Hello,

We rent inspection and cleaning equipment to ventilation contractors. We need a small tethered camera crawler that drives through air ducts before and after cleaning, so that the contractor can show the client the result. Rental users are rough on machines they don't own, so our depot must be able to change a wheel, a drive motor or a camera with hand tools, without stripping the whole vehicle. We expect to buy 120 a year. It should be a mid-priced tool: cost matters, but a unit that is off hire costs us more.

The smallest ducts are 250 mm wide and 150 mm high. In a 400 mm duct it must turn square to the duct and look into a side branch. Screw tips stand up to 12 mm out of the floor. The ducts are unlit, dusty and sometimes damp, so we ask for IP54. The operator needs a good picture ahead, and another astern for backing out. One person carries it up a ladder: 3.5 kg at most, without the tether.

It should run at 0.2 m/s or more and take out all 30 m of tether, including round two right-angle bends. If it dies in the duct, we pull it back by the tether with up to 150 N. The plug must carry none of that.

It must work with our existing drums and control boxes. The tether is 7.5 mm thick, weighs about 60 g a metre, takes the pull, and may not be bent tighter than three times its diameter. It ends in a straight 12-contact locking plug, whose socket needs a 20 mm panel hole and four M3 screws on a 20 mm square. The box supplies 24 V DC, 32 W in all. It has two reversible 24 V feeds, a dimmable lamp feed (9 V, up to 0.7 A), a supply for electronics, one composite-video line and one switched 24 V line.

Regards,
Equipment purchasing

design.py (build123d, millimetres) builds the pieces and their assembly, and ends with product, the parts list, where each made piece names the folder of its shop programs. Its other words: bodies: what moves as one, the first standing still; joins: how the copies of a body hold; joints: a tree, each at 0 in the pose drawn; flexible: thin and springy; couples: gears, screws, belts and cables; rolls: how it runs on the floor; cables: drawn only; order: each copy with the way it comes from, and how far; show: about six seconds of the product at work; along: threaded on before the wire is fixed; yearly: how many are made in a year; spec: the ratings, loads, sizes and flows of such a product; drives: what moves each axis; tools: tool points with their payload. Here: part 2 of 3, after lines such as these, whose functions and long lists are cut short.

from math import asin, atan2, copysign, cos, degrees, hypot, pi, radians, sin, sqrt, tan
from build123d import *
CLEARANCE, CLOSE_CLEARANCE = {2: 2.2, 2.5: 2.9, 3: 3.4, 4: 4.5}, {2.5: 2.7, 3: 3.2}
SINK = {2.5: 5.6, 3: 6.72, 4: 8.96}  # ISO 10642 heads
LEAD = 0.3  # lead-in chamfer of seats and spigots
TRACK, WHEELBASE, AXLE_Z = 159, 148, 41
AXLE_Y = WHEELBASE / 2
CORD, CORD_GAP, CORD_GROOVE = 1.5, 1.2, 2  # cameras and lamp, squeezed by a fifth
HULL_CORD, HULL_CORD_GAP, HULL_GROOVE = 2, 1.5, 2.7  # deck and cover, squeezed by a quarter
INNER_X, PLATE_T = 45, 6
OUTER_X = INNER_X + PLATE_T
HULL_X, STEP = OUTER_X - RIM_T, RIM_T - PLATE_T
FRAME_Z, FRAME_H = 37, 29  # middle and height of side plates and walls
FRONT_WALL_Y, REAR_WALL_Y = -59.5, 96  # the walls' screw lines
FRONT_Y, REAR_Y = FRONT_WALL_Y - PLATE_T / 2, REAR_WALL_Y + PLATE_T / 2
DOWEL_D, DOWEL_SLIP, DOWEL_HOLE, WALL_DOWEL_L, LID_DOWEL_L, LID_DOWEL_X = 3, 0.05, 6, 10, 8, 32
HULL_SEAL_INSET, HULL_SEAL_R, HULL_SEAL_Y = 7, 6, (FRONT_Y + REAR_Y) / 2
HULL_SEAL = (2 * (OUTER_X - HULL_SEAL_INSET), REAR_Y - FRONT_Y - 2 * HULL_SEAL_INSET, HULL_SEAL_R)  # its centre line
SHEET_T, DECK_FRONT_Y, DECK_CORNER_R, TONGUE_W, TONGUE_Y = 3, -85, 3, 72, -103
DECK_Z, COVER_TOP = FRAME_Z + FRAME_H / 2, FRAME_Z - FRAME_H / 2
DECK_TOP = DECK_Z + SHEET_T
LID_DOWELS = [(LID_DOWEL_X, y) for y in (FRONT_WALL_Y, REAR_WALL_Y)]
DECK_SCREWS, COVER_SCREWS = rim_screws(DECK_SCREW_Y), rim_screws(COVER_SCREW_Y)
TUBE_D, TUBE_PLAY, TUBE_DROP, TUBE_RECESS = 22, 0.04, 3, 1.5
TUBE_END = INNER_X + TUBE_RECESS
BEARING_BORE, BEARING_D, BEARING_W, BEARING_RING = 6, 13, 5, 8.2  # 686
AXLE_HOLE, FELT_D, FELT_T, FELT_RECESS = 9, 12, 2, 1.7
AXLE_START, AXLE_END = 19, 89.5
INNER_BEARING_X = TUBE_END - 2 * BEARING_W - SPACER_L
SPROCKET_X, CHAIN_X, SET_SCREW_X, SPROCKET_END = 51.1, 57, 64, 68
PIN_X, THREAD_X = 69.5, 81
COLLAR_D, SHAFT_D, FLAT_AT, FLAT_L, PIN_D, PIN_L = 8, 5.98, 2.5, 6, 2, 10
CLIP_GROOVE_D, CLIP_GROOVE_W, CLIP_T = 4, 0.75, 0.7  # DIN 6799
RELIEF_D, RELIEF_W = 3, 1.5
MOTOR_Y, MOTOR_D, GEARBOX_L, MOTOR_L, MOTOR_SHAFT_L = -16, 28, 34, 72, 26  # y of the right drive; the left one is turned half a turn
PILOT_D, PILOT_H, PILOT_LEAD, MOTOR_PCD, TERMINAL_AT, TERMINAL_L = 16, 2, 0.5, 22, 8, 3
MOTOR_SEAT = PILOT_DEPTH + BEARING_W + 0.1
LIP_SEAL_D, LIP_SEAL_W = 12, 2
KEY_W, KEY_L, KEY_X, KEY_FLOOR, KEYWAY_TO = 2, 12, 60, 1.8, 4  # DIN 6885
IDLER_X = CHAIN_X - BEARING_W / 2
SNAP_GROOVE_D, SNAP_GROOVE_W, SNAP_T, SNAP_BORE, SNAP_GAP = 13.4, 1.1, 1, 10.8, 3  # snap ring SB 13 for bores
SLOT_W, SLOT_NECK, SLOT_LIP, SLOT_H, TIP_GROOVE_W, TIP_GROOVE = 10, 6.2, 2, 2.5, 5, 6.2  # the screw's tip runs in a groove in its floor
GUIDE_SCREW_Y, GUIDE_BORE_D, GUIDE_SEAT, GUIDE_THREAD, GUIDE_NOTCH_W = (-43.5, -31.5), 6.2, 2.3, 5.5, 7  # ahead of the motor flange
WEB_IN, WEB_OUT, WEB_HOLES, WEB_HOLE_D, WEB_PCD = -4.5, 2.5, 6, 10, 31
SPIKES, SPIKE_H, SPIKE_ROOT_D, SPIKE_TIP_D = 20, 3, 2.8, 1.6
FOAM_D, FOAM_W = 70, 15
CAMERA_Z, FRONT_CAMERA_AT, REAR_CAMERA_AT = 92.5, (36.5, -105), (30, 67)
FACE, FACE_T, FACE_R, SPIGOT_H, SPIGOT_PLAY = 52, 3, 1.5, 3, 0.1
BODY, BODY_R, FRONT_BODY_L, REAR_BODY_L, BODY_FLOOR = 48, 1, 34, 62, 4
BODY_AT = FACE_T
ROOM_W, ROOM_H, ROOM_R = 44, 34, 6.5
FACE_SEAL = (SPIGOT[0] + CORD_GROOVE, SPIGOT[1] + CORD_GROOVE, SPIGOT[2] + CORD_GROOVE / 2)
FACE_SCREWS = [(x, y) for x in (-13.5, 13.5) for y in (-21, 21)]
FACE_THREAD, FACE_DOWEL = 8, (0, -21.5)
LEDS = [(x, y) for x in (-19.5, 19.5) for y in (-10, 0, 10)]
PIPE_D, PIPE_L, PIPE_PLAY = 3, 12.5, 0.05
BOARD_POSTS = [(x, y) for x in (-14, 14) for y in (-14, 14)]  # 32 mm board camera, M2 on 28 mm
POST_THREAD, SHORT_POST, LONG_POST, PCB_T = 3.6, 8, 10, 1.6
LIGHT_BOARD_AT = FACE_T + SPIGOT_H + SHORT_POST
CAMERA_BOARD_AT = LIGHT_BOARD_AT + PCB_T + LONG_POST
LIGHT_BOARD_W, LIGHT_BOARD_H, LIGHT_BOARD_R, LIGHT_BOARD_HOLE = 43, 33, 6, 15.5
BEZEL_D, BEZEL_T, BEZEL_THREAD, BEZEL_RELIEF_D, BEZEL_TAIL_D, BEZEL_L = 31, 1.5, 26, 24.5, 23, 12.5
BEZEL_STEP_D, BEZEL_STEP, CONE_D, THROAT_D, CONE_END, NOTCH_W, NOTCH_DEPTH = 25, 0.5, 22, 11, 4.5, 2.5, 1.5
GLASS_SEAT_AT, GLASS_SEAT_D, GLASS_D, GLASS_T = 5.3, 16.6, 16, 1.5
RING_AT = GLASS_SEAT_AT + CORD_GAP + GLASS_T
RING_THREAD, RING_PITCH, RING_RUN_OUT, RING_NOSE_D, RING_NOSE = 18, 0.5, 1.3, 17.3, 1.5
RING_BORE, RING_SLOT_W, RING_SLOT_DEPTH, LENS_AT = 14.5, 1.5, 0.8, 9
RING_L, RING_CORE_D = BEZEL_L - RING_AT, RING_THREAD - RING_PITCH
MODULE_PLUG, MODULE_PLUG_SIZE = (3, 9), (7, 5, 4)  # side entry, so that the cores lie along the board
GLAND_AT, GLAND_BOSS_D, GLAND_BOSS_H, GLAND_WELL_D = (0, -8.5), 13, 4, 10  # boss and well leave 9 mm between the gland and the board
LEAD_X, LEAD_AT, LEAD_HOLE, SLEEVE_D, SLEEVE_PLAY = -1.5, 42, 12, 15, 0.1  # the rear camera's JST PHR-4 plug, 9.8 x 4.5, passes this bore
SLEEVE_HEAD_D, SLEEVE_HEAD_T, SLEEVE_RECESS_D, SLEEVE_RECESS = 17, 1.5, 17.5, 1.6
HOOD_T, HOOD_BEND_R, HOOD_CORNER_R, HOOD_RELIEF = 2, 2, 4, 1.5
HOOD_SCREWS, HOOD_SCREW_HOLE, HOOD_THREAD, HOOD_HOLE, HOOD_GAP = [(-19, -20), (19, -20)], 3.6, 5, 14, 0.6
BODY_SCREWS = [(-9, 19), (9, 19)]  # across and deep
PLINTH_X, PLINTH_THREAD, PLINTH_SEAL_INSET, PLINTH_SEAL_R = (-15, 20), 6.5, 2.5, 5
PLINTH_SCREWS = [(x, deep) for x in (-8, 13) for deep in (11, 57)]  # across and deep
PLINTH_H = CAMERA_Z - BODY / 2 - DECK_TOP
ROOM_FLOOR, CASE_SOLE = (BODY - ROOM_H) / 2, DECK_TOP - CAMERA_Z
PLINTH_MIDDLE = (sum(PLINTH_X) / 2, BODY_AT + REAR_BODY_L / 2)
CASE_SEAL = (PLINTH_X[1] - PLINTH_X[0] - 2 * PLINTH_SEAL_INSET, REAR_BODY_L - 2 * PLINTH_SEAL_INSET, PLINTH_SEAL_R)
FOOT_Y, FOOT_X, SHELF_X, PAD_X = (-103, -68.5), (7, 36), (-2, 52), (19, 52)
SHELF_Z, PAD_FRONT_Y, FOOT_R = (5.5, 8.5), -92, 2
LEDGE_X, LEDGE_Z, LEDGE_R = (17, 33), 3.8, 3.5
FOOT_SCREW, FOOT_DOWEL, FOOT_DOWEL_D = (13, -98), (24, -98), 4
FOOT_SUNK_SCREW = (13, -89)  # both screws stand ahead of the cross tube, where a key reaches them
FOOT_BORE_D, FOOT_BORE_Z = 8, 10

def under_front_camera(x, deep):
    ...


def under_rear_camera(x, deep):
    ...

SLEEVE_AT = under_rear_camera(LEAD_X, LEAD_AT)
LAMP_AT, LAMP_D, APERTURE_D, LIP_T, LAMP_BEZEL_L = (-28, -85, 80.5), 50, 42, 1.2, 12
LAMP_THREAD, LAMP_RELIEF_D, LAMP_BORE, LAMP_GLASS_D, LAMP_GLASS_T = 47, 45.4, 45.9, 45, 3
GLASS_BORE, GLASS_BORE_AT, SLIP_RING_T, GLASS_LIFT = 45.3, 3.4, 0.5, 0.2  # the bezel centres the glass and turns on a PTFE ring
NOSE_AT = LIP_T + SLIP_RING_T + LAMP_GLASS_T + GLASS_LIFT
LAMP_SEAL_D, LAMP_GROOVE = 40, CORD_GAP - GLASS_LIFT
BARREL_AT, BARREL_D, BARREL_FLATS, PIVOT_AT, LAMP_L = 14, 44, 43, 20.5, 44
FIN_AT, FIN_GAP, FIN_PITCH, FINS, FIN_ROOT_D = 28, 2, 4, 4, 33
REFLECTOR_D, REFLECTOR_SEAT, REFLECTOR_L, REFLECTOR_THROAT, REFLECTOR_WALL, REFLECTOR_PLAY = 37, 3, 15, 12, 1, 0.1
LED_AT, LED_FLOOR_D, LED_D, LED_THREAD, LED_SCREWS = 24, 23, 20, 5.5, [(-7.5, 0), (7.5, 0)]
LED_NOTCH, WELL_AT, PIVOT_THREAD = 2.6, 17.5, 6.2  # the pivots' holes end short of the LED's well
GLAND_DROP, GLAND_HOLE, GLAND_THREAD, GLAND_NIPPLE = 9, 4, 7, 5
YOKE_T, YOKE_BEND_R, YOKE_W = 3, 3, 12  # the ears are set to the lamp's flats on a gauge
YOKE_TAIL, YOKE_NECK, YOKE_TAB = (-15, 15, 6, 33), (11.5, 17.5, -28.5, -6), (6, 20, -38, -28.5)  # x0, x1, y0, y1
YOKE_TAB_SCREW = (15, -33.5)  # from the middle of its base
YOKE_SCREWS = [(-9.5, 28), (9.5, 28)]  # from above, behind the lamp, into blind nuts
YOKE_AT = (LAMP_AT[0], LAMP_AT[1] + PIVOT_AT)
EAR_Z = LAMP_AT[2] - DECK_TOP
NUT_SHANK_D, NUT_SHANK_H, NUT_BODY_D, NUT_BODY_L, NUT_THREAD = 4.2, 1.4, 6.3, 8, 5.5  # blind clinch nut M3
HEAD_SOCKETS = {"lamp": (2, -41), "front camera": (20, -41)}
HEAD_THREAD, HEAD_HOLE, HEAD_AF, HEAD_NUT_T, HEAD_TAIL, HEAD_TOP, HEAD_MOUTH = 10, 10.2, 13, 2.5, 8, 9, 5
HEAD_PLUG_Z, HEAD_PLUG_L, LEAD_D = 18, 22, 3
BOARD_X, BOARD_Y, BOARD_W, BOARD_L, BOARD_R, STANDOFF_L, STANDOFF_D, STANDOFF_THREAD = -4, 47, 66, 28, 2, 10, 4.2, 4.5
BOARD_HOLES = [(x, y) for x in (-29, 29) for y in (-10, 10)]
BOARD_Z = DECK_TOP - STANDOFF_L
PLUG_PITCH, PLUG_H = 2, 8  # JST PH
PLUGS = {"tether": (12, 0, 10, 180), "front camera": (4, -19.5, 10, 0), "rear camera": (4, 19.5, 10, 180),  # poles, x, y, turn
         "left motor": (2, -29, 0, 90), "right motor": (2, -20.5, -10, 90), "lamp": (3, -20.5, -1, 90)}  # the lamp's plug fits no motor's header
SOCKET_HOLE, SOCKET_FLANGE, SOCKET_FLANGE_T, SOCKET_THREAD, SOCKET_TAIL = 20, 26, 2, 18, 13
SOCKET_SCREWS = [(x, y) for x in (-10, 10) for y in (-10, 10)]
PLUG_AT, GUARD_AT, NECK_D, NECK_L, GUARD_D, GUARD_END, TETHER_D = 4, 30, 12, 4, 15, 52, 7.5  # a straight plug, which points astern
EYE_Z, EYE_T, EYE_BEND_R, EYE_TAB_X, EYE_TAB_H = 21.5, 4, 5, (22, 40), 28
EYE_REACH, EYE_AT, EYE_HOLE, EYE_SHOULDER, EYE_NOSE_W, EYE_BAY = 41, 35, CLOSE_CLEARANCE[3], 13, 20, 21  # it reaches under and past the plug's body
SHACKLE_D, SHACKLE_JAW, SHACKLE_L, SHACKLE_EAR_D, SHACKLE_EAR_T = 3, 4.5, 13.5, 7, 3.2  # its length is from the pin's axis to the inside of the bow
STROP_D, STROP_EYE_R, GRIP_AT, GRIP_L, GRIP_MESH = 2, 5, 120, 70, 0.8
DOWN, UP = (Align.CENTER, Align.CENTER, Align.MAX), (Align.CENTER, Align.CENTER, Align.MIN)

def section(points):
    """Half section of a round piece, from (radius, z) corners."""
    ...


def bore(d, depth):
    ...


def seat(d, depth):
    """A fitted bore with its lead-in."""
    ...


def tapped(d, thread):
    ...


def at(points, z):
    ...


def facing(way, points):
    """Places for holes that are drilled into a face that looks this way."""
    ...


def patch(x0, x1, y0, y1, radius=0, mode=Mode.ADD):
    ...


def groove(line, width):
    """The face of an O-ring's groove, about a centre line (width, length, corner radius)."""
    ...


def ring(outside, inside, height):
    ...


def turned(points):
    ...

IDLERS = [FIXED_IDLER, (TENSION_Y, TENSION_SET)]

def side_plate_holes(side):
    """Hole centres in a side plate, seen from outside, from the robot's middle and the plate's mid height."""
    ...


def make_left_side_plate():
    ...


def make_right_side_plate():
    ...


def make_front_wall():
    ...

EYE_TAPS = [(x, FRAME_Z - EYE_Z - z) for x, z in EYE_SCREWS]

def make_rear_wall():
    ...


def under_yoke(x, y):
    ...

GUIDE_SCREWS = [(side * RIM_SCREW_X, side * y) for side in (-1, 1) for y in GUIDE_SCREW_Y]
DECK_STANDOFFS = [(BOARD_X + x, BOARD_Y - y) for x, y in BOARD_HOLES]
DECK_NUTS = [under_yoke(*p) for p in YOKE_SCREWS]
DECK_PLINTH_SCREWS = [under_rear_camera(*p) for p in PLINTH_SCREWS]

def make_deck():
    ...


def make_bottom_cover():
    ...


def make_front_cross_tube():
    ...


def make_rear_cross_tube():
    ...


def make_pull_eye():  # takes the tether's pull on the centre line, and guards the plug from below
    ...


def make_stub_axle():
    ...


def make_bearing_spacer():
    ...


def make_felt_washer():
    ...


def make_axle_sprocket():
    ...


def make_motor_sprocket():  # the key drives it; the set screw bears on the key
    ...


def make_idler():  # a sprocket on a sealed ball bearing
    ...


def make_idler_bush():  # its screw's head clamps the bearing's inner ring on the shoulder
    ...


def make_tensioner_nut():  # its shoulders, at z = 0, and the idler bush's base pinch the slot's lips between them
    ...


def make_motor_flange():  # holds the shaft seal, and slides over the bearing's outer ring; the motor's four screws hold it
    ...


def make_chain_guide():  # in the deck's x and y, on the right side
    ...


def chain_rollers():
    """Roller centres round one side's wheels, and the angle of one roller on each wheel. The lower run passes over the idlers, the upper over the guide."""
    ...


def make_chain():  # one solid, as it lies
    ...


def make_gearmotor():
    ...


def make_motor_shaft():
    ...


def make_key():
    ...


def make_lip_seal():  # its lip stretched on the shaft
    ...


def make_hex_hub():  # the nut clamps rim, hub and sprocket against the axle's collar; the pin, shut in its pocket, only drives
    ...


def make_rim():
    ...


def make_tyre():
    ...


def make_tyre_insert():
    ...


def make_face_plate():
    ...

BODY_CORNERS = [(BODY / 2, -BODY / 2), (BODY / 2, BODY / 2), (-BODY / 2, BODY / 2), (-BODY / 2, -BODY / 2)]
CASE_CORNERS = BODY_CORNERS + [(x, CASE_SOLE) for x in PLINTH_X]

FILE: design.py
def camera_shell(corners, length):
    """An open box, its mouth at z = 0."""
    with BuildPart() as shell:
        with BuildSketch() as outline:
            Polygon(*corners, align=None)
            fillet(outline.vertices(), BODY_R)
        extrude(amount=-length)
        with BuildSketch():
            RectangleRounded(ROOM_W, ROOM_H, ROOM_R)
        extrude(amount=BODY_FLOOR - length, mode=Mode.SUBTRACT)
        with at(FACE_SCREWS, 0):
            tapped(2.5, FACE_THREAD)
        with at([FACE_DOWEL], 0):
            bore(PIN_D + 0.1, DOWEL_HOLE)
    return shell.part


GLAND_WELL = BODY_FLOOR + GLAND_BOSS_H - GLAND_NIPPLE


def make_camera_body():
    with BuildPart() as body:
        add(camera_shell(BODY_CORNERS, FRONT_BODY_L))
        with Locations(Location((0, BODY / 2, -FRONT_BODY_L), (45, 0, 0))):  # clears the hood's bend
            Box(FACE, HOOD_RELIEF * sqrt(2), HOOD_RELIEF * sqrt(2), mode=Mode.SUBTRACT)
        with facing((0, -1, 0), [(x, -BODY / 2, BODY_AT - deep) for x, deep in BODY_SCREWS]):
            bore(4, ROOM_FLOOR)
        with facing((0, 0, -1), [(*p, -FRONT_BODY_L) for p in HOOD_SCREWS]):
            tapped(3, HOOD_THREAD)
        with facing((0, 0, -1), [(*GLAND_AT, -FRONT_BODY_L - GLAND_BOSS_H)]):
            Cylinder(GLAND_BOSS_D / 2, GLAND_BOSS_H, align=DOWN)
            bore(8, BODY_FLOOR + GLAND_BOSS_H)
        with at([GLAND_AT], BODY_FLOOR - FRONT_BODY_L):
            bore(GLAND_WELL_D, GLAND_WELL)
    return body.part


def make_rear_camera_case():
    with BuildPart() as case:
        add(camera_shell(CASE_CORNERS, REAR_BODY_L))
        with BuildSketch(Plane.XZ.offset(-CASE_SOLE)):
            with Locations((PLINTH_MIDDLE[0], BODY_AT - PLINTH_MIDDLE[1])):
                groove(CASE_SEAL, CORD_GROOVE)
        extrude(amount=-CORD_GAP, mode=Mode.SUBTRACT)
        with facing((0, -1, 0), [(x, CASE_SOLE, BODY_AT - deep) for x, deep in PLINTH_SCREWS]):
            tapped(3, PLINTH_THREAD)
        with facing((0, -1, 0), [(LEAD_X, CASE_SOLE, BODY_AT - LEAD_AT)]):
            bore(SLEEVE_D, -CASE_SOLE - ROOM_H / 2)
            seat(SLEEVE_RECESS_D, SLEEVE_RECESS)
    return case.part


HOOD_L = FRONT_BODY_L + HOOD_T - HOOD_GAP


def make_hood():
    """Its rear leg stands on z = 0."""
    with BuildPart() as hood:
        with BuildSketch(Plane.YZ) as angle:
            patch(-FACE / 2, FACE / 2, 0, HOOD_T)
            patch(FACE / 2 - HOOD_T, FACE / 2, 0, HOOD_L)
            fillet(angle.vertices().sort_by_distance((FACE / 2 - HOOD_T, HOOD_T))[0], HOOD_BEND_R)
            fillet(angle.vertices().sort_by_distance((FACE / 2, 0))[0], HOOD_BEND_R + HOOD_T)
        extrude(amount=FACE / 2, both=True)
        fillet(hood.edges().filter_by(Axis.Z).group_by(Axis.Y)[0], HOOD_CORNER_R)
        with at(HOOD_SCREWS, HOOD_T):
            bore(HOOD_SCREW_HOLE, HOOD_T)
        with at([GLAND_AT], HOOD_T):
            bore(HOOD_HOLE, HOOD_T)
    return hood.part


BEZEL_FRONT = [(BEZEL_STEP_D / 2, BEZEL_T), (BEZEL_STEP_D / 2, BEZEL_T - BEZEL_STEP), (CONE_D / 2, BEZEL_T - BEZEL_STEP),
               (THROAT_D / 2, -CONE_END), (THROAT_D / 2, -GLASS_SEAT_AT)]
BEZEL_SEATS = [(RING_THREAD / 2 + LEAD, -BEZEL_L), (RING_THREAD / 2, LEAD - BEZEL_L), (RING_THREAD / 2, -RING_AT - RING_RUN_OUT),
               (RING_CORE_D / 2, -RING_AT - RING_RUN_OUT), (RING_CORE_D / 2, -RING_AT), (GLASS_SEAT_D / 2, -RING_AT), (GLASS_SEAT_D / 2, -GLASS_SEAT_AT)]
BEZEL_OUTLINE = [(BEZEL_TAIL_D / 2 - LEAD, -BEZEL_L), (BEZEL_TAIL_D / 2, LEAD - BEZEL_L), (BEZEL_TAIL_D / 2, -7), (BEZEL_THREAD / 2 - 0.7, -7),
                 (BEZEL_THREAD / 2, -6.3), (BEZEL_THREAD / 2, 0), (BEZEL_D / 2, 0), (BEZEL_D / 2, BEZEL_T - 0.5), (BEZEL_D / 2 - 0.5, BEZEL_T)]


def make_lens_bezel():
    with BuildPart() as bezel:
        revolve(section(BEZEL_OUTLINE + BEZEL_FRONT + BEZEL_SEATS[::-1]), Axis.Z)
        with Locations((0, 0, -RELIEF_W)):
            add(ring(BEZEL_D, BEZEL_RELIEF_D, RELIEF_W), mode=Mode.SUBTRACT)
        with BuildSketch():  # for a hook spanner
            with Locations((0, BEZEL_D / 2)):
                SlotOverall(2 * NOTCH_DEPTH + 1, NOTCH_W, rotation=90)
        extrude(amount=BEZEL_T, mode=Mode.SUBTRACT)
    return bezel.part


RING_OUTLINE = [(RING_NOSE_D / 2, 0), (RING_NOSE_D / 2, LEAD - RING_NOSE), (RING_THREAD / 2, -RING_NOSE), (RING_THREAD / 2, -RING_L)]


def make_window_ring():  # screwed home on its shoulder, it holds the window against the O-ring
    with BuildPart() as retainer:
        revolve(section([(RING_BORE / 2, 0), *RING_OUTLINE, (RING_BORE / 2, -RING_L)]), Axis.Z)
        with Locations((0, 0, -RING_L)):
            Box(2 * RING_THREAD, RING_SLOT_W, RING_SLOT_DEPTH, align=UP, mode=Mode.SUBTRACT)
    return retainer.part


def make_light_board():
    with BuildPart() as board:
        with BuildSketch():
            RectangleRounded(LIGHT_BOARD_W, LIGHT_BOARD_H, LIGHT_BOARD_R)
            Circle(LIGHT_BOARD_HOLE / 2, mode=Mode.SUBTRACT)
            with Locations(*BOARD_POSTS):
                Circle(CLEARANCE[2] / 2, mode=Mode.SUBTRACT)
        extrude(amount=PCB_T)
    return board.part


def make_camera_module():  # board, M12 x 0.5 lens holder, and two sockets with their plugs on the back
    with BuildPart() as module:
        with BuildSketch():
            RectangleRounded(32, 32, 1.5)
            with Locations(*BOARD_POSTS):
                Circle(CLEARANCE[2] / 2, mode=Mode.SUBTRACT)
        extrude(amount=-PCB_T)
        Box(16, 16, 4, align=UP)
        Cylinder(7, 10, align=UP)
        with Locations((0, 0, 10)):
            bore(12, 8)
        with at([MODULE_PLUG], -PCB_T):
            Box(*MODULE_PLUG_SIZE, align=DOWN)
        with Locations((10.5, 5, -PCB_T)):
            Box(5, 6, 4, align=DOWN)
    return module.part


def make_lens():
    with BuildPart() as lens:
        revolve(section([(0, -13), (6, -13), (6, -3.5), (7, -3.5), (7, 0), (5, 0), (3.5, -1), (0, -1)]), Axis.Z)
        with Locations((0, 0, -6)):
            Sphere(5.8, 60)
    return lens.part


def make_light_pipe():  # bedded in clear sealant
    shank = (PIPE_D - PIPE_PLAY) / 2
    return turned([(0, -PIPE_L), (shank, -PIPE_L), (shank, 0), (PIPE_D / 2 + 0.3, 0), (PIPE_D / 2, 0.4), (0.7, 0.7), (0, 0.7)])


def make_camera_foot():
    with BuildPart() as foot:
        with BuildSketch():
            patch(*FOOT_X, *FOOT_Y, FOOT_R)
        extrude(amount=SHELF_Z[0])
        with BuildSketch(Plane.XY.offset(SHELF_Z[0])):
            patch(*SHELF_X, *FOOT_Y, FOOT_R)
        extrude(amount=SHELF_Z[1] - SHELF_Z[0])
        with BuildSketch(Plane.XY.offset(SHELF_Z[1])):
            patch(*PAD_X, PAD_FRONT_Y, FOOT_Y[1], FOOT_R)
        extrude(amount=PLINTH_H - SHELF_Z[1])
        with BuildSketch(Plane.XY.offset(LEDGE_Z)):
            patch(*LEDGE_X, FOOT_Y[0] - 2 * LEDGE_R, PAD_FRONT_Y - 1, LEDGE_R)
        extrude(amount=PLINTH_H, mode=Mode.SUBTRACT)
        for place, d in ((FOOT_SCREW, 4), (FOOT_SUNK_SCREW, 3)):
            with at([place], SHELF_Z[1]):
                bore(d, SHELF_Z[1])
        with at([FOOT_DOWEL], LEDGE_Z):
            bore(FOOT_DOWEL_D, LEDGE_Z)
        with facing((0, 0, -1), [(*under_front_camera(*p), 0) for p in BODY_SCREWS]):
            bore(CLEARANCE[4], PLINTH_H)
            bore(FOOT_BORE_D, FOOT_BORE_Z)
    return foot.part


SLEEVE_L, SLEEVE_TAIL, SLEEVE_R = PLINTH_H + ROOM_FLOOR + 0.5, SHEET_T, (SLEEVE_D - SLEEVE_PLAY) / 2
SLEEVE_OUTLINE = [(SLEEVE_R - LEAD, SLEEVE_L), (SLEEVE_R, SLEEVE_L - LEAD), (SLEEVE_R, SLEEVE_HEAD_T), (SLEEVE_HEAD_D / 2, SLEEVE_HEAD_T),
                  (SLEEVE_HEAD_D / 2, 0), (SLEEVE_R, 0), (SLEEVE_R, -SLEEVE_TAIL)]


def make_cable_bush():  # pilots the rear camera and lines its lead's way; its collar is shut in between deck and case
    return turned([(LEAD_HOLE / 2, SLEEVE_L), *SLEEVE_OUTLINE, (LEAD_HOLE / 2, -SLEEVE_TAIL)])


# ---------------------------------------------------------------- lamp

LAMP_NOSE = [(LAMP_THREAD / 2 - 0.7, -NOSE_AT), (LAMP_THREAD / 2, -NOSE_AT - 0.7), (LAMP_THREAD / 2, -LAMP_BEZEL_L), (LAMP_D / 2, -LAMP_BEZEL_L),
             (LAMP_D / 2, -BARREL_AT)]
LAMP_BARREL = [(BARREL_D / 2 - 0.5, -LAMP_L), (BARREL_D / 2, 0.5 - LAMP_L), (BARREL_D / 2, -BARREL_AT)]
LAMP_ROOM = [(REFLECTOR_D / 2 + LEAD, -NOSE_AT), (REFLECTOR_D / 2, -NOSE_AT - LEAD), (REFLECTOR_D / 2, -NOSE_AT - REFLECTOR_SEAT),
             (REFLECTOR_D / 2 - 1, -NOSE_AT - REFLECTOR_SEAT), (LED_FLOOR_D / 2, -WELL_AT), (LED_FLOOR_D / 2, -LED_AT)]
FIN_GAPS = [FIN_AT + k * FIN_PITCH for k in range(FINS)]


def make_lamp_housing():
    with BuildPart() as housing:
        revolve(section([*LAMP_NOSE, *LAMP_BARREL[::-1], (0, -LAMP_L), (0, -LED_AT), *LAMP_ROOM[::-1]]), Axis.Z)
        with Locations((0, 0, -LAMP_BEZEL_L)):
            add(ring(LAMP_D, LAMP_RELIEF_D, RELIEF_W), mode=Mode.SUBTRACT)
        with Locations((0, 0, -NOSE_AT - LAMP_GROOVE)):
            add(ring(LAMP_SEAL_D + CORD + CORD_GROOVE, LAMP_SEAL_D + CORD - CORD_GROOVE, LAMP_GROOVE), mode=Mode.SUBTRACT)
        with Locations(*[(0, 0, -gap - FIN_GAP) for gap in FIN_GAPS]):
            add(ring(LAMP_D, FIN_ROOT_D, FIN_GAP), mode=Mode.SUBTRACT)
        for side in (-1, 1):
            with Locations((side * (BARREL_FLATS / 2 + 2), 0, -BARREL_AT)):
                Box(4, BARREL_D, LAMP_L - BARREL_AT, align=DOWN, mode=Mode.SUBTRACT)
            with facing((side, 0, 0), [(side * BARREL_FLATS / 2, 0, -PIVOT_AT)]):
                tapped(4, PIVOT_THREAD)
        with at(LED_SCREWS, -LED_AT):
            tapped(2.5, LED_THREAD)
        with facing((0, 0, -1), [(0, -GLAND_DROP, -LAMP_L)]):
            bore(GLAND_HOLE, LAMP_L - LED_AT)
            tapped(8, GLAND_THREAD)
    return housing.part


LAMP_BEZEL_BORE = [(LAMP_THREAD / 2, -LAMP_BEZEL_L), (LAMP_THREAD / 2, -NOSE_AT + 0.4), (LAMP_BORE / 2, -NOSE_AT + 0.4), (LAMP_BORE / 2, -GLASS_BORE_AT - LEAD),
                   (GLASS_BORE / 2, -GLASS_BORE_AT), (GLASS_BORE / 2, -LIP_T), (APERTURE_D / 2, -LIP_T), (APERTURE_D / 2, 0)]


def make_lamp_bezel():
    return turned([*LAMP_BEZEL_BORE, (LAMP_D / 2 - 0.7, 0), (LAMP_D / 2, -0.7), (LAMP_D / 2, -LAMP_BEZEL_L)])


REFLECTOR_INSIDE = [(REFLECTOR_D / 2 - REFLECTOR_WALL, 0), (REFLECTOR_THROAT / 2, -REFLECTOR_L)]
REFLECTOR_OUTLINE = [(REFLECTOR_THROAT / 2 + REFLECTOR_WALL + 0.5, -REFLECTOR_L), (REFLECTOR_D / 2 - REFLECTOR_SEAT + 0.5, -REFLECTOR_SEAT),
                     ((REFLECTOR_D - REFLECTOR_PLAY) / 2 - LEAD, -REFLECTOR_SEAT), ((REFLECTOR_D - REFLECTOR_PLAY) / 2, LEAD - REFLECTOR_SEAT),
                     ((REFLECTOR_D - REFLECTOR_PLAY) / 2, 0)]


def make_reflector():  # a slip fit behind the glass; it drops out to free the LED
    return turned(REFLECTOR_INSIDE + REFLECTOR_OUTLINE)


def make_led_module():
    with BuildPart() as module:
        with BuildSketch():
            Circle(LED_D / 2)
            with Locations(*LED_SCREWS):
                Circle(CLEARANCE[2.5] / 2, mode=Mode.SUBTRACT)
            with Locations((0, -LED_D / 2)):  # the lead's two cores come through to the pads
                SlotOverall(2 * LED_NOTCH, LED_NOTCH, rotation=90, mode=Mode.SUBTRACT)
        extrude(amount=PCB_T)
        Cylinder(4.5, PCB_T + 1, align=UP)
    return module.part


def make_lamp_yoke():
    inside, outside = BARREL_FLATS / 2, BARREL_FLATS / 2 + YOKE_T
    with BuildPart() as yoke:
        with BuildSketch(Plane.XZ) as channel:
            patch(-outside, outside, 0, EAR_Z)
            fillet(channel.vertices().group_by(Axis.Y)[0], YOKE_BEND_R + YOKE_T)
            patch(-inside, inside, YOKE_T, 2 * EAR_Z, YOKE_BEND_R, Mode.SUBTRACT)
        extrude(amount=YOKE_W / 2, both=True)
        with BuildSketch() as tongues:
            for tongue in (YOKE_TAIL, YOKE_NECK, YOKE_TAB):
                patch(*tongue)
            fillet(tongues.vertices().group_by(Axis.Y)[0] + tongues.vertices().group_by(Axis.Y)[-1], DECK_CORNER_R)
        extrude(amount=YOKE_T)
        for side in (-1, 1):
            with facing((side, 0, 0), [(side * outside, 0, EAR_Z)]):
                Cylinder(YOKE_W / 2, YOKE_T, align=DOWN)
                bore(CLEARANCE[4], YOKE_T)
        with at([YOKE_TAB_SCREW], YOKE_T):
            bore(3, YOKE_T)
        with at(YOKE_SCREWS, YOKE_T):
            bore(CLEARANCE[3], YOKE_T)
    return yoke.part


def make_gland():  # as tightened on its lead and on its own sealing washer
    with BuildPart() as gland:
        revolve(section([(LEAD_D / 2, -GLAND_NIPPLE), (4, -GLAND_NIPPLE), (4, 0), (4.5, 0), (4.5, 11), (3, 13), (LEAD_D / 2, 13)]), Axis.Z)
        with BuildSketch(Plane.XY, Plane.XY.offset(6)):
            RegularPolygon(5.5, 6, major_radius=False)
            Circle(4, mode=Mode.SUBTRACT)
        extrude(amount=4)
    return gland.part


def make_lead_liner():  # keeps the lamp's lead off the warm housing
    return ring(GLAND_HOLE, LEAD_D + 0.1, LAMP_L - GLAND_NIPPLE - LED_AT)


def make_blind_nut():  # closed below, which leaves the deck tight; its serrated shank is drawn as a plain grip
    shank = NUT_SHANK_D / 2 + 0.03
    with BuildPart() as nut:
        revolve(section([(0, NUT_SHANK_H), (shank, NUT_SHANK_H), (shank, 0), (NUT_BODY_D / 2, 0), (NUT_BODY_D / 2, -2), (2.2, -3), (2.2, -NUT_BODY_L),
                         (0, -NUT_BODY_L)]), Axis.Z)
        with Locations((0, 0, NUT_SHANK_H)):
            tapped(3, NUT_SHANK_H + NUT_THREAD)
    return nut.part


# ---------------------------------------------------------------- electrics


def make_junction_board():
    with BuildPart() as board:
        with BuildSketch():
            RectangleRounded(BOARD_W, BOARD_L, BOARD_R)
            with Locations(*BOARD_HOLES):
                Circle(CLOSE_CLEARANCE[3] / 2, mode=Mode.SUBTRACT)
        extrude(amount=PCB_T)
    return board.part


def make_board_plug(poles):
    """A keyed header with the lead's plug in it."""
    with BuildPart() as plug:
        Box((poles - 1) * PLUG_PITCH + 3.9, 4.5, 6, align=UP)
        Box((poles - 1) * PLUG_PITCH + 2.6, 3.2, PLUG_H, align=UP)
        with Locations((0, 2.25, 2)):
            Box(poles * PLUG_PITCH - 2.5, 1.2, 4, align=UP, mode=Mode.SUBTRACT)
    return plug.part


def make_head_socket():  # fitted from below, so that its lead's plug passes no hole; the flange includes its panel seal
    with BuildPart() as socket:
        revolve(section([(0, -HEAD_TAIL), (4, -HEAD_TAIL), (4, 0), (HEAD_THREAD / 2, 0), (HEAD_THREAD / 2, HEAD_TOP), (4, HEAD_TOP),
                         (4, HEAD_TOP - HEAD_MOUTH), (0, HEAD_TOP - HEAD_MOUTH)]), Axis.Z)
        with BuildSketch():
            RegularPolygon(HEAD_AF / 2, 6, major_radius=False)
        extrude(amount=-HEAD_NUT_T)
    return socket.part


def make_panel_nut():
    with BuildPart() as nut:
        with BuildSketch():
            RegularPolygon(HEAD_AF / 2, 6, major_radius=False)
            Circle(HEAD_THREAD / 2, mode=Mode.SUBTRACT)
        extrude(amount=HEAD_NUT_T)
    return nut.part


def make_head_plug():
    """An angled plug with its locking screw; the lead leaves toward +y."""
    boot = turned([(0, 0), (4, 0), (4, HEAD_PLUG_L / 2), (2.5, HEAD_PLUG_L), (0, HEAD_PLUG_L)])
    with BuildPart() as plug:
        revolve(section([(0, HEAD_TOP - HEAD_MOUTH), (4, HEAD_TOP - HEAD_MOUTH), (4, HEAD_TOP), (5, HEAD_TOP), (5, HEAD_PLUG_Z - 4.5), (4.5, HEAD_PLUG_Z - 4.5),
                         (4.5, HEAD_PLUG_Z + 4.2), (4, HEAD_PLUG_Z + 4.7), (0, HEAD_PLUG_Z + 4.7)]), Axis.Z)
        with facing((0, 1, 0), [(0, 0, HEAD_PLUG_Z)]):
            add(boot)
    return plug.part


def make_tether_socket():  # the flange includes its panel seal
    with BuildPart() as socket:
        revolve(section([(0, -SOCKET_TAIL), (6, -SOCKET_TAIL), (6, -9), (SOCKET_HOLE / 2 - 0.1, -9), (SOCKET_HOLE / 2 - 0.1, 0), (SOCKET_THREAD / 2, 0),
                         (SOCKET_THREAD / 2, 11), (6.5, 11), (6.5, 4), (0, 4)]), Axis.Z)
        with BuildSketch():
            RectangleRounded(SOCKET_FLANGE, SOCKET_FLANGE, 3)
            with Locations(*SOCKET_SCREWS):
                Circle(CLOSE_CLEARANCE[3] / 2, mode=Mode.SUBTRACT)
        extrude(amount=SOCKET_FLANGE_T)
    return socket.part


def make_tether_plug():
    with BuildPart() as plug:
        revolve(section([(0, PLUG_AT), (6.4, PLUG_AT), (6.4, 11), (SOCKET_THREAD / 2, 11), (SOCKET_THREAD / 2, PLUG_AT), (11, PLUG_AT), (11, 13.5), (8.5, 14.5),
                         (8.5, GUARD_AT - 1), (GUARD_D / 2, GUARD_AT), (NECK_D / 2, GUARD_AT), (NECK_D / 2, GUARD_AT + NECK_L), (0, GUARD_AT + NECK_L)]), Axis.Z)
        with Locations((0, 0, PLUG_AT)), PolarLocations(11.5, 18):  # grip flutes of the locking ring
            Cylinder(1, 12, align=UP, mode=Mode.SUBTRACT)
    return plug.part


def make_bend_guard():
    grip, hole = NECK_D / 2 - 0.2, TETHER_D / 2 + 0.05  # stretched over the plug's neck
    return turned([(grip, GUARD_AT), (GUARD_D / 2, GUARD_AT), (5.2, GUARD_END), (hole, GUARD_END), (hole, GUARD_AT + NECK_L), (grip, GUARD_AT + NECK_L)])


def make_shackle():
    """Its pin stands upright on the origin."""
    radius = (SHACKLE_JAW + SHACKLE_EAR_T) / 2
    straight = SHACKLE_L + SHACKLE_D / 2 - radius
    with BuildPart() as shackle:
        with BuildLine(Plane.YZ) as way:
            Line((0, -radius), (straight, -radius))
            CenterArc((straight, 0), radius, -90, 180)
            Line((straight, radius), (0, radius))
        with BuildSketch(Plane.XZ), Locations((0, -radius)):
            Circle(SHACKLE_D / 2)
        sweep(path=way.line)
        for z, hole in ((-radius, SHACKLE_D), (radius, CLOSE_CLEARANCE[3])):
            with Locations((0, 0, z)):
                Cylinder(SHACKLE_EAR_D / 2, SHACKLE_EAR_T)
                Cylinder(hole / 2, SHACKLE_EAR_T, mode=Mode.SUBTRACT)
    return shackle.part


SHACKLE_TOP = SHACKLE_JAW / 2 + SHACKLE_EAR_T


def make_shackle_pin():
    head = SHACKLE_TOP + 1.5
    with BuildPart() as pin:
        revolve(section([(0, -SHACKLE_TOP), (SHACKLE_D / 2 - LEAD, -SHACKLE_TOP), (SHACKLE_D / 2, LEAD - SHACKLE_TOP), (SHACKLE_D / 2, SHACKLE_TOP),
                         (2.5, SHACKLE_TOP), (2.5, head), (0, head)]), Axis.Z)
        with Locations((0, 0, head)):
            Box(SHACKLE_EAR_D, 0.8, 0.8, align=DOWN, mode=Mode.SUBTRACT)
    return pin.part


GRIP_Z = TETHER_D / 2 + GRIP_MESH + STROP_D / 2 - 0.5  # the tether's axis above the strop


def make_tether_grip():  # a stocking with an offset eye, which tightens on the jacket under pull; its mesh is drawn as a sleeve
    eye = SHACKLE_L + STROP_EYE_R - STROP_D / 2
    mesh = ring(TETHER_D + 2 * GRIP_MESH, TETHER_D, GRIP_L)
    with BuildPart() as grip:
        with Locations((0, eye)):
            Torus(STROP_EYE_R, STROP_D / 2)
        with facing((0, 1, 0), [(0, eye + STROP_EYE_R - 0.5, 0)]):
            Cylinder(STROP_D, 8, align=UP)
        with facing((0, -1, 0), [(0, GRIP_AT + 5, 0)]):
            Cylinder(STROP_D / 2, GRIP_AT - eye - STROP_EYE_R, align=UP)
        with facing((0, 1, 0), [(0, GRIP_AT, GRIP_Z)]):
            add(mesh)
            Cylinder(TETHER_D / 2, GRIP_L, align=UP, mode=Mode.SUBTRACT)
    return grip.part


# ---------------------------------------------------------------- standard parts

KEY = {2.5: 1.5, 3: 2, 4: 2.5}
NUT_AF, NUT_FLANGE_D, NUT_H = 7, 10, 5.7


def make_screw(standard, d, length):
    head = {"ISO10642": lambda: [(d / 2, (d - SINK[d]) / 2), (SINK[d] / 2, 0), (0, 0)],
            "ISO7380": lambda: [(d / 2, 0), (0.95 * d, 0), (0.95 * d, 0.08 * d), (0.75 * d, 0.35 * d), (0.4 * d, 0.55 * d), (0, 0.55 * d)],
            "ISO4762": lambda: [(d / 2, 0), (0.875 * d, 0), (0.875 * d, 0.9 * d), (0.79 * d, d), (0, d)],
            "ISO7045": lambda: [(d / 2, 0), (0.95 * d, 0), (0.95 * d, 0.4 * d), (0.6 * d, 0.8 * d), (0, 0.8 * d)],
            "ISO4026": lambda: [(d / 2, 0), (0, 0)]}[standard]()
    with BuildPart() as screw:
        revolve(section([(0, -length), (0.38 * d, -length), (d / 2, 0.12 * d - length), *head]), Axis.Z)
        with BuildSketch(Plane.XY.offset(head[-1][1])):
            if standard == "ISO7045":
                Rectangle(d, 0.25 * d)
                Rectangle(0.25 * d, d)
            else:
                RegularPolygon((d / 2 if standard == "ISO4026" else KEY[d]) / 2, 6, major_radius=False)
        extrude(amount=-0.4 * d, mode=Mode.SUBTRACT)
    return screw.part


def make_locknut():
    with BuildPart() as nut:
        with BuildSketch():
            RegularPolygon(NUT_AF / 2, 6, major_radius=False)
        extrude(amount=4.2)
        revolve(section([(0, 0), (NUT_FLANGE_D / 2, 0), (NUT_FLANGE_D / 2, 0.8), (3.3, 1.6), (3.3, NUT_H - 0.5), (2.8, NUT_H), (0, NUT_H)]), Axis.Z)
        Cylinder(2, NUT_H, align=UP, mode=Mode.SUBTRACT)
    return nut.part


def make_dowel(d, length):
    return turned([(0, 0), (0.4 * d, 0), (d / 2, 0.1 * d), (d / 2, length - 0.1 * d), (0.4 * d, length), (0, length)])


def make_clip():
    with BuildPart() as clip:
        add(ring(9, CLIP_GROOVE_D, CLIP_T))
        with Locations((3, 0, 0)):
            Box(6, 3.4, CLIP_T, align=UP, mode=Mode.SUBTRACT)
    return clip.part


def make_snap_ring():  # as it lies in its groove
    with BuildPart() as snap:
        add(ring(SNAP_GROOVE_D, SNAP_BORE, SNAP_T))
        with Locations((SNAP_BORE / 2, 0, 0)):
            Box(SNAP_BORE / 2, SNAP_GAP, SNAP_T, align=UP, mode=Mode.SUBTRACT)
    return snap.part


def make_post(length):
    """M2 hexagon standoff; its stud points to +z."""
    with BuildPart() as post:
        with BuildSketch():
            RegularPolygon(3.5 / 2, 6, major_radius=False)
        extrude(amount=-length)
        Cylinder(1, 3 if length == SHORT_POST else 4.5, align=UP)
        with facing((0, 0, -1), [(0, 0, -length)]):
            bore(2, 5)
    return post.part


def make_standoff():  # closed at its head, which leaves the deck tight; the hexagon that sinks into the sheet is drawn as a plain grip
    head, shank = STANDOFF_D / 2 + 0.03, STANDOFF_D / 2 - 0.02
    with BuildPart() as standoff:
        revolve(section([(0, 0), (head, 0), (head, SHEET_T - 1), (shank, SHEET_T - 0.5), (shank, STANDOFF_L), (0, STANDOFF_L)]), Axis.Z)
        with Locations((0, 0, STANDOFF_L)):
            tapped(3, STANDOFF_THREAD)
    return standoff.part


def make_o_ring(inside):
    with BuildPart() as seal:
        Torus((inside + CORD) / 2, CORD / 2)
    return seal.part


def make_loop(width, length, radius, cord):
    """Round cord along a rounded rectangle: an O-ring as it lies in its groove."""
    with BuildSketch(mode=Mode.PRIVATE) as face:
        RectangleRounded(width, length, radius) if 2 * radius < width else SlotOverall(length, width, rotation=90)
    way = face.sketch.wire()
    with BuildPart() as loop:
        with BuildSketch(Plane(way @ 0, z_dir=way % 0)):
            Circle(cord / 2)
        sweep(path=way)
    return loop.part


def make_disc(d, thickness):
    with BuildPart() as disc:
        Cylinder(d / 2, thickness, align=DOWN)
    return disc.part


# ---------------------------------------------------------------- places

FLIP = Rot(180, 0, 0)
SIDE = {side: Location(Plane((0, 0, 0), (0, side, 0), (side, 0, 0))) for side in (-1, 1)}
PLATE = {side: SIDE[side] * Pos(0, FRAME_Z, INNER_X) for side in (-1, 1)}
PHASES = chain_rollers()[1]
CORNERS = [(-1, -1), (1, -1), (-1, 1), (1, 1)]  # side, end
CORNER_NAMES = ["front left", "front right", "rear left", "rear right"]
STUBS = [SIDE[side] * Pos(side * end * AXLE_Y, AXLE_Z) for side, end in CORNERS]
AXLES = [stub * Rot(0, 0, PHASES[0 if side * end < 0 else 4]) for stub, (side, end) in zip(STUBS, CORNERS)]
MOTORS = [SIDE[side] * Pos(MOTOR_Y, FRAME_Z) for side in (-1, 1)]
MOTOR_SHAFTS = [motor * Rot(0, 0, PHASES[2]) for motor in MOTORS]

IDLER_PLACES = [SIDE[side] * Pos(*idler) * Rot(0, 0, phase) for side in (-1, 1) for idler, phase in zip(IDLERS, (PHASES[1], PHASES[3]))]
CAMERAS = [Location(Plane((*FRONT_CAMERA_AT, CAMERA_Z), (1, 0, 0), (0, -1, 0))), Location(Plane((*REAR_CAMERA_AT, CAMERA_Z), (-1, 0, 0), (0, 1, 0)))]
HOOD = CAMERAS[0] * Pos(0, 0, -BODY_AT - FRONT_BODY_L - HOOD_T)
LAMP = Location(Plane(LAMP_AT, (1, 0, 0), (0, -1, 0)))
BOARD = Pos(BOARD_X, BOARD_Y, BOARD_Z) * FLIP
PLUG_PLACES = {name: BOARD * Pos(x, y, PCB_T) * Rot(0, 0, turn) for name, (_, x, y, turn) in PLUGS.items()}
HEADS = {name: Pos(*p, DECK_Z) for name, p in HEAD_SOCKETS.items()}
TAIL = Location(Plane((0, REAR_Y, FRAME_Z), (1, 0, 0), (0, 1, 0)))
EYE = Pos(0, REAR_Y, EYE_Z)
TOW = EYE * Pos(0, EYE_AT + (EYE_HOLE - SHACKLE_D) / 2, EYE_T - SHACKLE_JAW / 2)
SHACKLE = TOW * Rot(0, 180, 0)  # its pin is screwed in from below, clear of the plug

if __name__ == "__main__":
    sunk_3x8, sunk_3x10, sunk_3x12, sunk_3x14 = (make_screw("ISO10642", 3, length) for length in (8, 10, 12, 14))
    button_3x6, button_3x10, set_screw = make_screw("ISO7380", 3, 6), make_screw("ISO7380", 3, 10), make_screw("ISO4026", 4, 5)
    button_4x8, button_4x10, button_4x14 = (make_screw("ISO7380", 4, length) for length in (8, 10, 14))
    axle, inner_ring, outer_ring = make_stub_axle(), ring(BEARING_RING, BEARING_BORE, BEARING_W), ring(BEARING_D, BEARING_RING + 0.5, BEARING_W)
    spacer, clip, felt, axle_sprocket, motor_sprocket = make_bearing_spacer(), make_clip(), make_felt_washer(), make_axle_sprocket(), make_motor_sprocket()
    motor, motor_shaft, chain, idler, idler_bush = make_gearmotor(), make_motor_shaft(), make_chain(), make_idler(), make_idler_bush()
    pin, hub, rim, tyre, insert, locknut = make_dowel(PIN_D, PIN_L), make_hex_hub(), make_rim(), make_tyre(), make_tyre_insert(), make_locknut()
    key, lip_seal, flange, t_nut, snap_ring, guide = make_key(), make_lip_seal(), make_motor_flange(), make_tensioner_nut(), make_snap_ring(), make_chain_guide()
    face_plate, camera_gasket, bezel, window_ring = make_face_plate(), make_loop(*FACE_SEAL, CORD), make_lens_bezel(), make_window_ring()
    window, window_seal, hull_gasket, pipe = make_disc(GLASS_D, GLASS_T), make_o_ring(13), make_loop(*HULL_SEAL, HULL_CORD), make_light_pipe()
    light_board, module, lens, gland = make_light_board(), make_camera_module(), make_lens(), make_gland()
    short_post, long_post, standoff, blind_nut = make_post(SHORT_POST), make_post(LONG_POST), make_standoff(), make_blind_nut()
    small_dowel, wall_dowel, lid_dowel = make_dowel(PIN_D, 8), make_dowel(DOWEL_D, WALL_DOWEL_L), make_dowel(DOWEL_D, LID_DOWEL_L)
    plug_2, plug_4, head_socket, panel_nut, head_plug = make_board_plug(2), make_board_plug(4), make_head_socket(), make_panel_nut(), make_head_plug()
    face_screw, module_screw, body_screw = make_screw("ISO10642", 2.5, 10), make_screw("ISO7045", 2, 5), make_screw("ISO4762", 4, 10)
    led_screw, board_screw = make_screw("ISO7045", 2.5, 6), make_screw("ISO7045", 3, 5)
    bearings = ([place * Pos(0, 0, x) for place in STUBS for x in (TUBE_END - BEARING_W, INNER_BEARING_X)]
                + [place * Pos(0, 0, HULL_X + MOTOR_SEAT - BEARING_W) for place in MOTORS] + [place * Pos(0, 0, IDLER_X) for place in IDLER_PLACES])
    outer_face = lambda kind: [PLATE[side] * Pos(*p, PLATE_T) for side in (-1, 1) for p in side_plate_holes(side)[kind]]

    assembly = Compound(children=[
        PLATE[-1] * make_left_side_plate(),  # Left side plate-1
        PLATE[1] * make_right_side_plate(),  # Right side plate-1
        Pos(0, FRONT_WALL_Y, FRAME_Z) * Rot(90, 0, 0) * make_front_wall(),  # Front wall-1
        TAIL * Pos(0, 0, -PLATE_T / 2) * make_rear_wall(),  # Rear wall-1
        SIDE[1] * Pos(-AXLE_Y, AXLE_Z - TUBE_DROP) * make_front_cross_tube(),  # Front cross tube-1
        SIDE[1] * Pos(AXLE_Y, AXLE_Z - TUBE_DROP) * make_rear_cross_tube(),  # Rear cross tube-1
        *[place * sunk_3x12 for place in outer_face("wall screws")],  # Wall screw
        *[place * sunk_3x12 for place in outer_face("tube screws")],  # Tube screw
        *[place * FLIP * wall_dowel for place in outer_face("wall dowels")],  # Wall dowel
        *[place * FLIP * small_dowel for place in outer_face("tube dowels")],  # Tube dowel
        *[Pos(*p, z) * lid_dowel for z in (DECK_TOP - LID_DOWEL_L, COVER_TOP - SHEET_T) for p in LID_DOWELS],  # Lid dowel
        Pos(0, HULL_SEAL_Y, DECK_Z + HULL_CORD_GAP / 2) * hull_gasket,  # Deck gasket-1
        Pos(0, 0, DECK_Z) * make_deck(),  # Deck-1
        *[Pos(*p, DECK_TOP) * button_3x10 for p in DECK_SCREWS],  # Deck screw
        Pos(0, HULL_SEAL_Y, COVER_TOP - HULL_CORD_GAP / 2) * hull_gasket,  # Cover gasket-1
        Pos(0, 0, COVER_TOP) * make_bottom_cover(),  # Bottom cover-1
        *[Pos(*p, COVER_TOP - SHEET_T) * FLIP * button_3x10 for p in COVER_SCREWS],  # Cover screw

        *[place * Pos(0, 0, AXLE_START) * axle for place in AXLES],  # Stub axle
        *[place * inner_ring for place in bearings],  # Bearing inner ring
        *[place * outer_ring for place in bearings],  # Bearing outer ring
        *[place * Pos(0, 0, INNER_BEARING_X + BEARING_W) * spacer for place in STUBS],  # Bearing spacer
        *[place * Pos(0, 0, INNER_BEARING_X - CLIP_T) * Rot(0, 0, -90) * clip for place in STUBS],  # Axle clip
        *[place * Pos(0, 0, (OUTER_X - FELT_RECESS + SPROCKET_X - FELT_T) / 2) * felt for place in STUBS],  # Felt washer
        *[place * Pos(0, 0, SPROCKET_X) * axle_sprocket for place in AXLES],  # Axle sprocket
        *[place * Pos(0, 0, HULL_X) * motor for place in MOTORS],  # Gearmotor
        *[place * Pos(0, 0, HULL_X) * motor_shaft for place in MOTOR_SHAFTS],  # Motor shaft
        *[place * Pos(0, 0, OUTER_X) * flange for place in MOTORS],  # Motor flange
        *[place * sunk_3x14 for place in outer_face("motor screws")],  # Motor screw
        *[place * Pos(0, 0, OUTER_X - LIP_SEAL_W) * lip_seal for place in MOTORS],  # Shaft seal
        *[place * Pos(KEY_FLOOR, 0, KEY_X) * key for place in MOTOR_SHAFTS],  # Shaft key
        *[place * Pos(0, 0, SPROCKET_X) * motor_sprocket for place in MOTOR_SHAFTS],  # Motor sprocket
        *[place * Pos(tip + 5, 0, SET_SCREW_X) * Rot(0, 90, 0) * set_screw for places, tip in ((AXLES, FLAT_AT), (MOTOR_SHAFTS, KEY_FLOOR + KEY_W))
          for place in places],  # Set screw
        *[place * Pos(0, 0, IDLER_X) * idler for place in IDLER_PLACES],  # Idler
        *[place * Pos(0, 0, IDLER_X + BEARING_W) * snap_ring for place in IDLER_PLACES],  # Idler ring
        *[place * Pos(0, 0, OUTER_X) * idler_bush for place in IDLER_PLACES],  # Idler bush
        *[place * Pos(0, 0, IDLER_X + BEARING_W) * button_4x14 for place in IDLER_PLACES],  # Idler screw
        *[SIDE[side] * Pos(*IDLERS[1], OUTER_X - SLOT_LIP) * t_nut for side in (-1, 1)],  # Tensioner nut
        *[Pos(0, 0, DECK_TOP) * Rot(0, 0, turn) * guide for turn in (180, 0)],  # Chain guide
        *[Pos(*p, DECK_TOP + GUIDE_SEAT) * button_3x10 for p in GUIDE_SCREWS],  # Guide screw
        *[SIDE[side] * Pos(0, 0, CHAIN_X) * chain for side in (-1, 1)],  # Chain

        *[place * Pos(-PIN_L / 2, 0, PIN_X) * Rot(0, 90, 0) * pin for place in AXLES],  # Drive pin
        *[place * Pos(0, 0, SPROCKET_END) * hub for place in AXLES],  # Hex hub
        *[place * Pos(0, 0, TRACK / 2) * rim for place in AXLES],  # Rim
        *[place * Pos(0, 0, (TRACK - FOAM_W) / 2) * insert for place in STUBS],  # Tyre insert
        *[place * Pos(0, 0, TRACK / 2) * Rot(0, 0, -90 / SPIKES) * tyre for place in STUBS],  # Tyre
        *[place * Pos(0, 0, TRACK / 2 + WEB_OUT) * locknut for place in AXLES],  # Wheel nut

        *[camera * face_plate for camera in CAMERAS],  # Face plate
        *[camera * Pos(*FACE_DOWEL, -8) * small_dowel for camera in CAMERAS],  # Face dowel
        *[camera * Pos(*p) * pipe for camera in CAMERAS for p in LEDS],  # Light pipe
        *[camera * bezel for camera in CAMERAS],  # Lens bezel
        *[camera * Pos(0, 0, -GLASS_SEAT_AT - CORD_GAP / 2) * window_seal for camera in CAMERAS],  # Window seal
        *[camera * Pos(0, 0, -GLASS_SEAT_AT - CORD_GAP) * window for camera in CAMERAS],  # Window
        *[camera * Pos(0, 0, -RING_AT) * window_ring for camera in CAMERAS],  # Window ring
        *[camera * Pos(*p, -FACE_T - SPIGOT_H) * short_post for camera in CAMERAS for p in BOARD_POSTS],  # Short post
        *[camera * Pos(0, 0, -LIGHT_BOARD_AT - PCB_T) * light_board for camera in CAMERAS],  # Light board
        *[camera * Pos(*p, -LIGHT_BOARD_AT - PCB_T) * long_post for camera in CAMERAS for p in BOARD_POSTS],  # Long post
        CAMERAS[0] * Pos(0, 0, -CAMERA_BOARD_AT) * module,  # Front camera module-1
        CAMERAS[1] * Pos(0, 0, -CAMERA_BOARD_AT) * module,  # Rear camera module-1
        *[camera * Pos(0, 0, -LENS_AT) * lens for camera in CAMERAS],  # Lens
        *[camera * Pos(*p, -CAMERA_BOARD_AT - PCB_T) * FLIP * module_screw for camera in CAMERAS for p in BOARD_POSTS],  # Module screw
        *[camera * Pos(0, 0, CORD_GAP / 2 - FACE_T) * camera_gasket for camera in CAMERAS],  # Camera gasket
        CAMERAS[0] * Pos(0, 0, -BODY_AT) * make_camera_body(),  # Camera body-1
        CAMERAS[1] * Pos(0, 0, -BODY_AT) * make_rear_camera_case(),  # Rear camera case-1
        *[camera * Pos(*p) * face_screw for camera in CAMERAS for p in FACE_SCREWS],  # Face screw
        HOOD * make_hood(),  # Hood-1
        *[HOOD * Pos(*p) * FLIP * button_3x6 for p in HOOD_SCREWS],  # Hood screw
        Pos(0, 0, DECK_TOP) * make_camera_foot(),  # Camera foot-1
        *[Pos(*under_front_camera(*p), DECK_TOP + FOOT_BORE_Z) * FLIP * body_screw for p in BODY_SCREWS],  # Camera screw
        Pos(*FOOT_SCREW, DECK_Z) * FLIP * button_4x10,  # Foot screw-1
        Pos(*FOOT_SUNK_SCREW, DECK_Z) * FLIP * sunk_3x10,  # Sunk foot screw-1
        Pos(*FOOT_DOWEL, DECK_Z) * make_dowel(FOOT_DOWEL_D, 10),  # Foot dowel-1
        *[Pos(*p, DECK_Z) * FLIP * sunk_3x8 for p in DECK_PLINTH_SCREWS],  # Case screw
        Pos(*SLEEVE_AT, DECK_TOP) * make_cable_bush(),  # Cable bush-1
        Pos(*under_rear_camera(*PLINTH_MIDDLE), DECK_TOP + CORD_GAP / 2) * make_loop(*CASE_SEAL, CORD),  # Case gasket-1

        LAMP * make_lamp_housing(),  # Lamp housing-1
        LAMP * Pos(0, 0, -LED_AT) * make_led_module(),  # LED module-1
        *[LAMP * Pos(*p, PCB_T - LED_AT) * led_screw for p in LED_SCREWS],  # LED screw
        LAMP * Pos(0, 0, -NOSE_AT) * make_reflector(),  # Reflector-1
        LAMP * Pos(0, 0, CORD_GAP / 2 - LAMP_GROOVE - NOSE_AT) * make_o_ring(LAMP_SEAL_D),  # Lamp seal-1
        LAMP * Pos(0, 0, -LIP_T - SLIP_RING_T) * ring(LAMP_GLASS_D, APERTURE_D, SLIP_RING_T),  # Slip washer-1
        LAMP * Pos(0, 0, -LIP_T - SLIP_RING_T) * make_disc(LAMP_GLASS_D, LAMP_GLASS_T),  # Lamp glass-1
        LAMP * make_lamp_bezel(),  # Lamp bezel-1
        LAMP * Pos(0, -GLAND_DROP, GLAND_NIPPLE - LAMP_L) * make_lead_liner(),  # Lead liner-1
        LAMP * Pos(0, -GLAND_DROP, -LAMP_L) * FLIP * gland,  # Cable gland-1
        CAMERAS[0] * Pos(*GLAND_AT, -BODY_AT - FRONT_BODY_L - GLAND_BOSS_H) * FLIP * gland,  # Cable gland-2
        Pos(*YOKE_AT, DECK_TOP) * make_lamp_yoke(),  # Lamp yoke-1
        *[LAMP * Pos(side * (BARREL_FLATS / 2 + YOKE_T), 0, -PIVOT_AT) * Rot(0, side * 90, 0) * button_4x8 for side in (-1, 1)],  # Lamp screw
        Pos(*under_yoke(*YOKE_TAB_SCREW), DECK_Z) * FLIP * button_3x6,  # Tab screw-1
        *[Pos(*p, DECK_TOP + YOKE_T) * button_3x10 for p in DECK_NUTS],  # Yoke screw
        *[Pos(*p, DECK_Z) * blind_nut for p in DECK_NUTS],  # Blind nut
        HEADS["lamp"] * head_socket,  # Lamp socket-1
        HEADS["front camera"] * head_socket,  # Camera socket-1
        *[place * Pos(0, 0, SHEET_T) * panel_nut for place in HEADS.values()],  # Panel nut
        HEADS["lamp"] * head_plug,  # Lamp connector-1
        HEADS["front camera"] * head_plug,  # Camera connector-1

        *[Pos(*p, DECK_TOP) * FLIP * standoff for p in DECK_STANDOFFS],  # Standoff
        BOARD * make_junction_board(),  # Junction board-1
        *[BOARD * Pos(*p, PCB_T) * board_screw for p in BOARD_HOLES],  # Board screw
        PLUG_PLACES["tether"] * make_board_plug(12),  # Harness plug-1
        *[PLUG_PLACES[name] * plug_4 for name in ("front camera", "rear camera")],  # Camera plug
        *[PLUG_PLACES[name] * plug_2 for name in ("left motor", "right motor")],  # Power plug
        PLUG_PLACES["lamp"] * make_board_plug(3),  # Lamp plug-1
        TAIL * make_tether_socket(),  # Tether socket-1
        *[TAIL * Pos(*p, SOCKET_FLANGE_T) * button_3x6 for p in SOCKET_SCREWS],  # Socket screw
        TAIL * make_tether_plug(),  # Tether plug-1
        TAIL * make_bend_guard(),  # Bend guard-1
        EYE * make_pull_eye(),  # Pull eye-1
        *[TAIL * Pos(*p, EYE_T) * button_4x10 for p in EYE_TAPS],  # Eye screw
        SHACKLE * make_shackle(),  # Shackle-1
        SHACKLE * make_shackle_pin(),  # Shackle pin-1
        TOW * make_tether_grip(),  # Tether grip-1
    ])

# ---------------------------------------------------------------- product

BLACK, PALE, BLUED = "black anodised", "#f1f3f2 paint", "#8791b0 anodised aluminium"
ALLOY, SHEET_ALLOY = "aluminium 6061-T6", "aluminium 5052-H32"


def made(name, material, finish, **more):
    return {name: {"folder": name.lower().replace(" ", "_"), "material": material, "finish": finish, **more}}


def thread(male, d, pitch, start, end, x=0, y=0):
    return {"male": male, "d": d, "pitch": pitch, "from": [x, y, start], "to": [x, y, end]}


def copies(name, *numbers):
    return [f"{name}-{n}" for n in numbers]


def run(name, count, k=0):
    """The k-th set of so many copies."""
    return copies(name, *range(k * count + 1, (k + 1) * count + 1))


def put(names, way, travel, **more):
    return {"put": [names] if isinstance(names, str) else names, "from": list(way), "travel": travel, **more}


def point(place, x=0, y=0, z=0):
    return list((place * Pos(x, y, z)).position)


def pole(name, number=None):
    """Where a wire, or the whole lead, leaves a plug on the junction board."""
    return point(PLUG_PLACES[name], 0 if number is None else (number - (PLUGS[name][0] + 1) / 2) * PLUG_PITCH, 0, PLUG_H)


def cable(d, finish, corners, bend=None):
    """A lead along straight runs, bent between them with a radius of a little over three diameters."""
    corners = [Vector(*p) for p in corners]
    ways = [(b - a).normalized() for a, b in zip(corners, corners[1:])]
    through = [(corners[0], ways[0])]
    for corner, before, after in zip(corners[1:], ways, ways[1:]):
        reach = (bend or 3.2 * d) * tan(radians(before.get_angle(after)) / 2)
        through += [(corner - before * reach, before), (corner + after * reach, after)]
    through.append((corners[-1], ways[-1]))
    through = [a for a, b in zip(through, through[1:]) if (a[0] - b[0]).length > 0.6] + through[-1:]
    return {"d": d, "finish": finish, "through": [["frame", [round(v, 2) for v in p], [round(v, 3) for v in way]] for p, way in through]}


def into(name, number, z):
    """The last two corners of a lead that rises into a plug from the height z."""
    end = pole(name, number)
    return [[end[0], end[1], z], end]


def terminal(side, way):
    return point(MOTORS[side > 0], 0, way * TERMINAL_AT, HULL_X - MOTOR_L - TERMINAL_L)
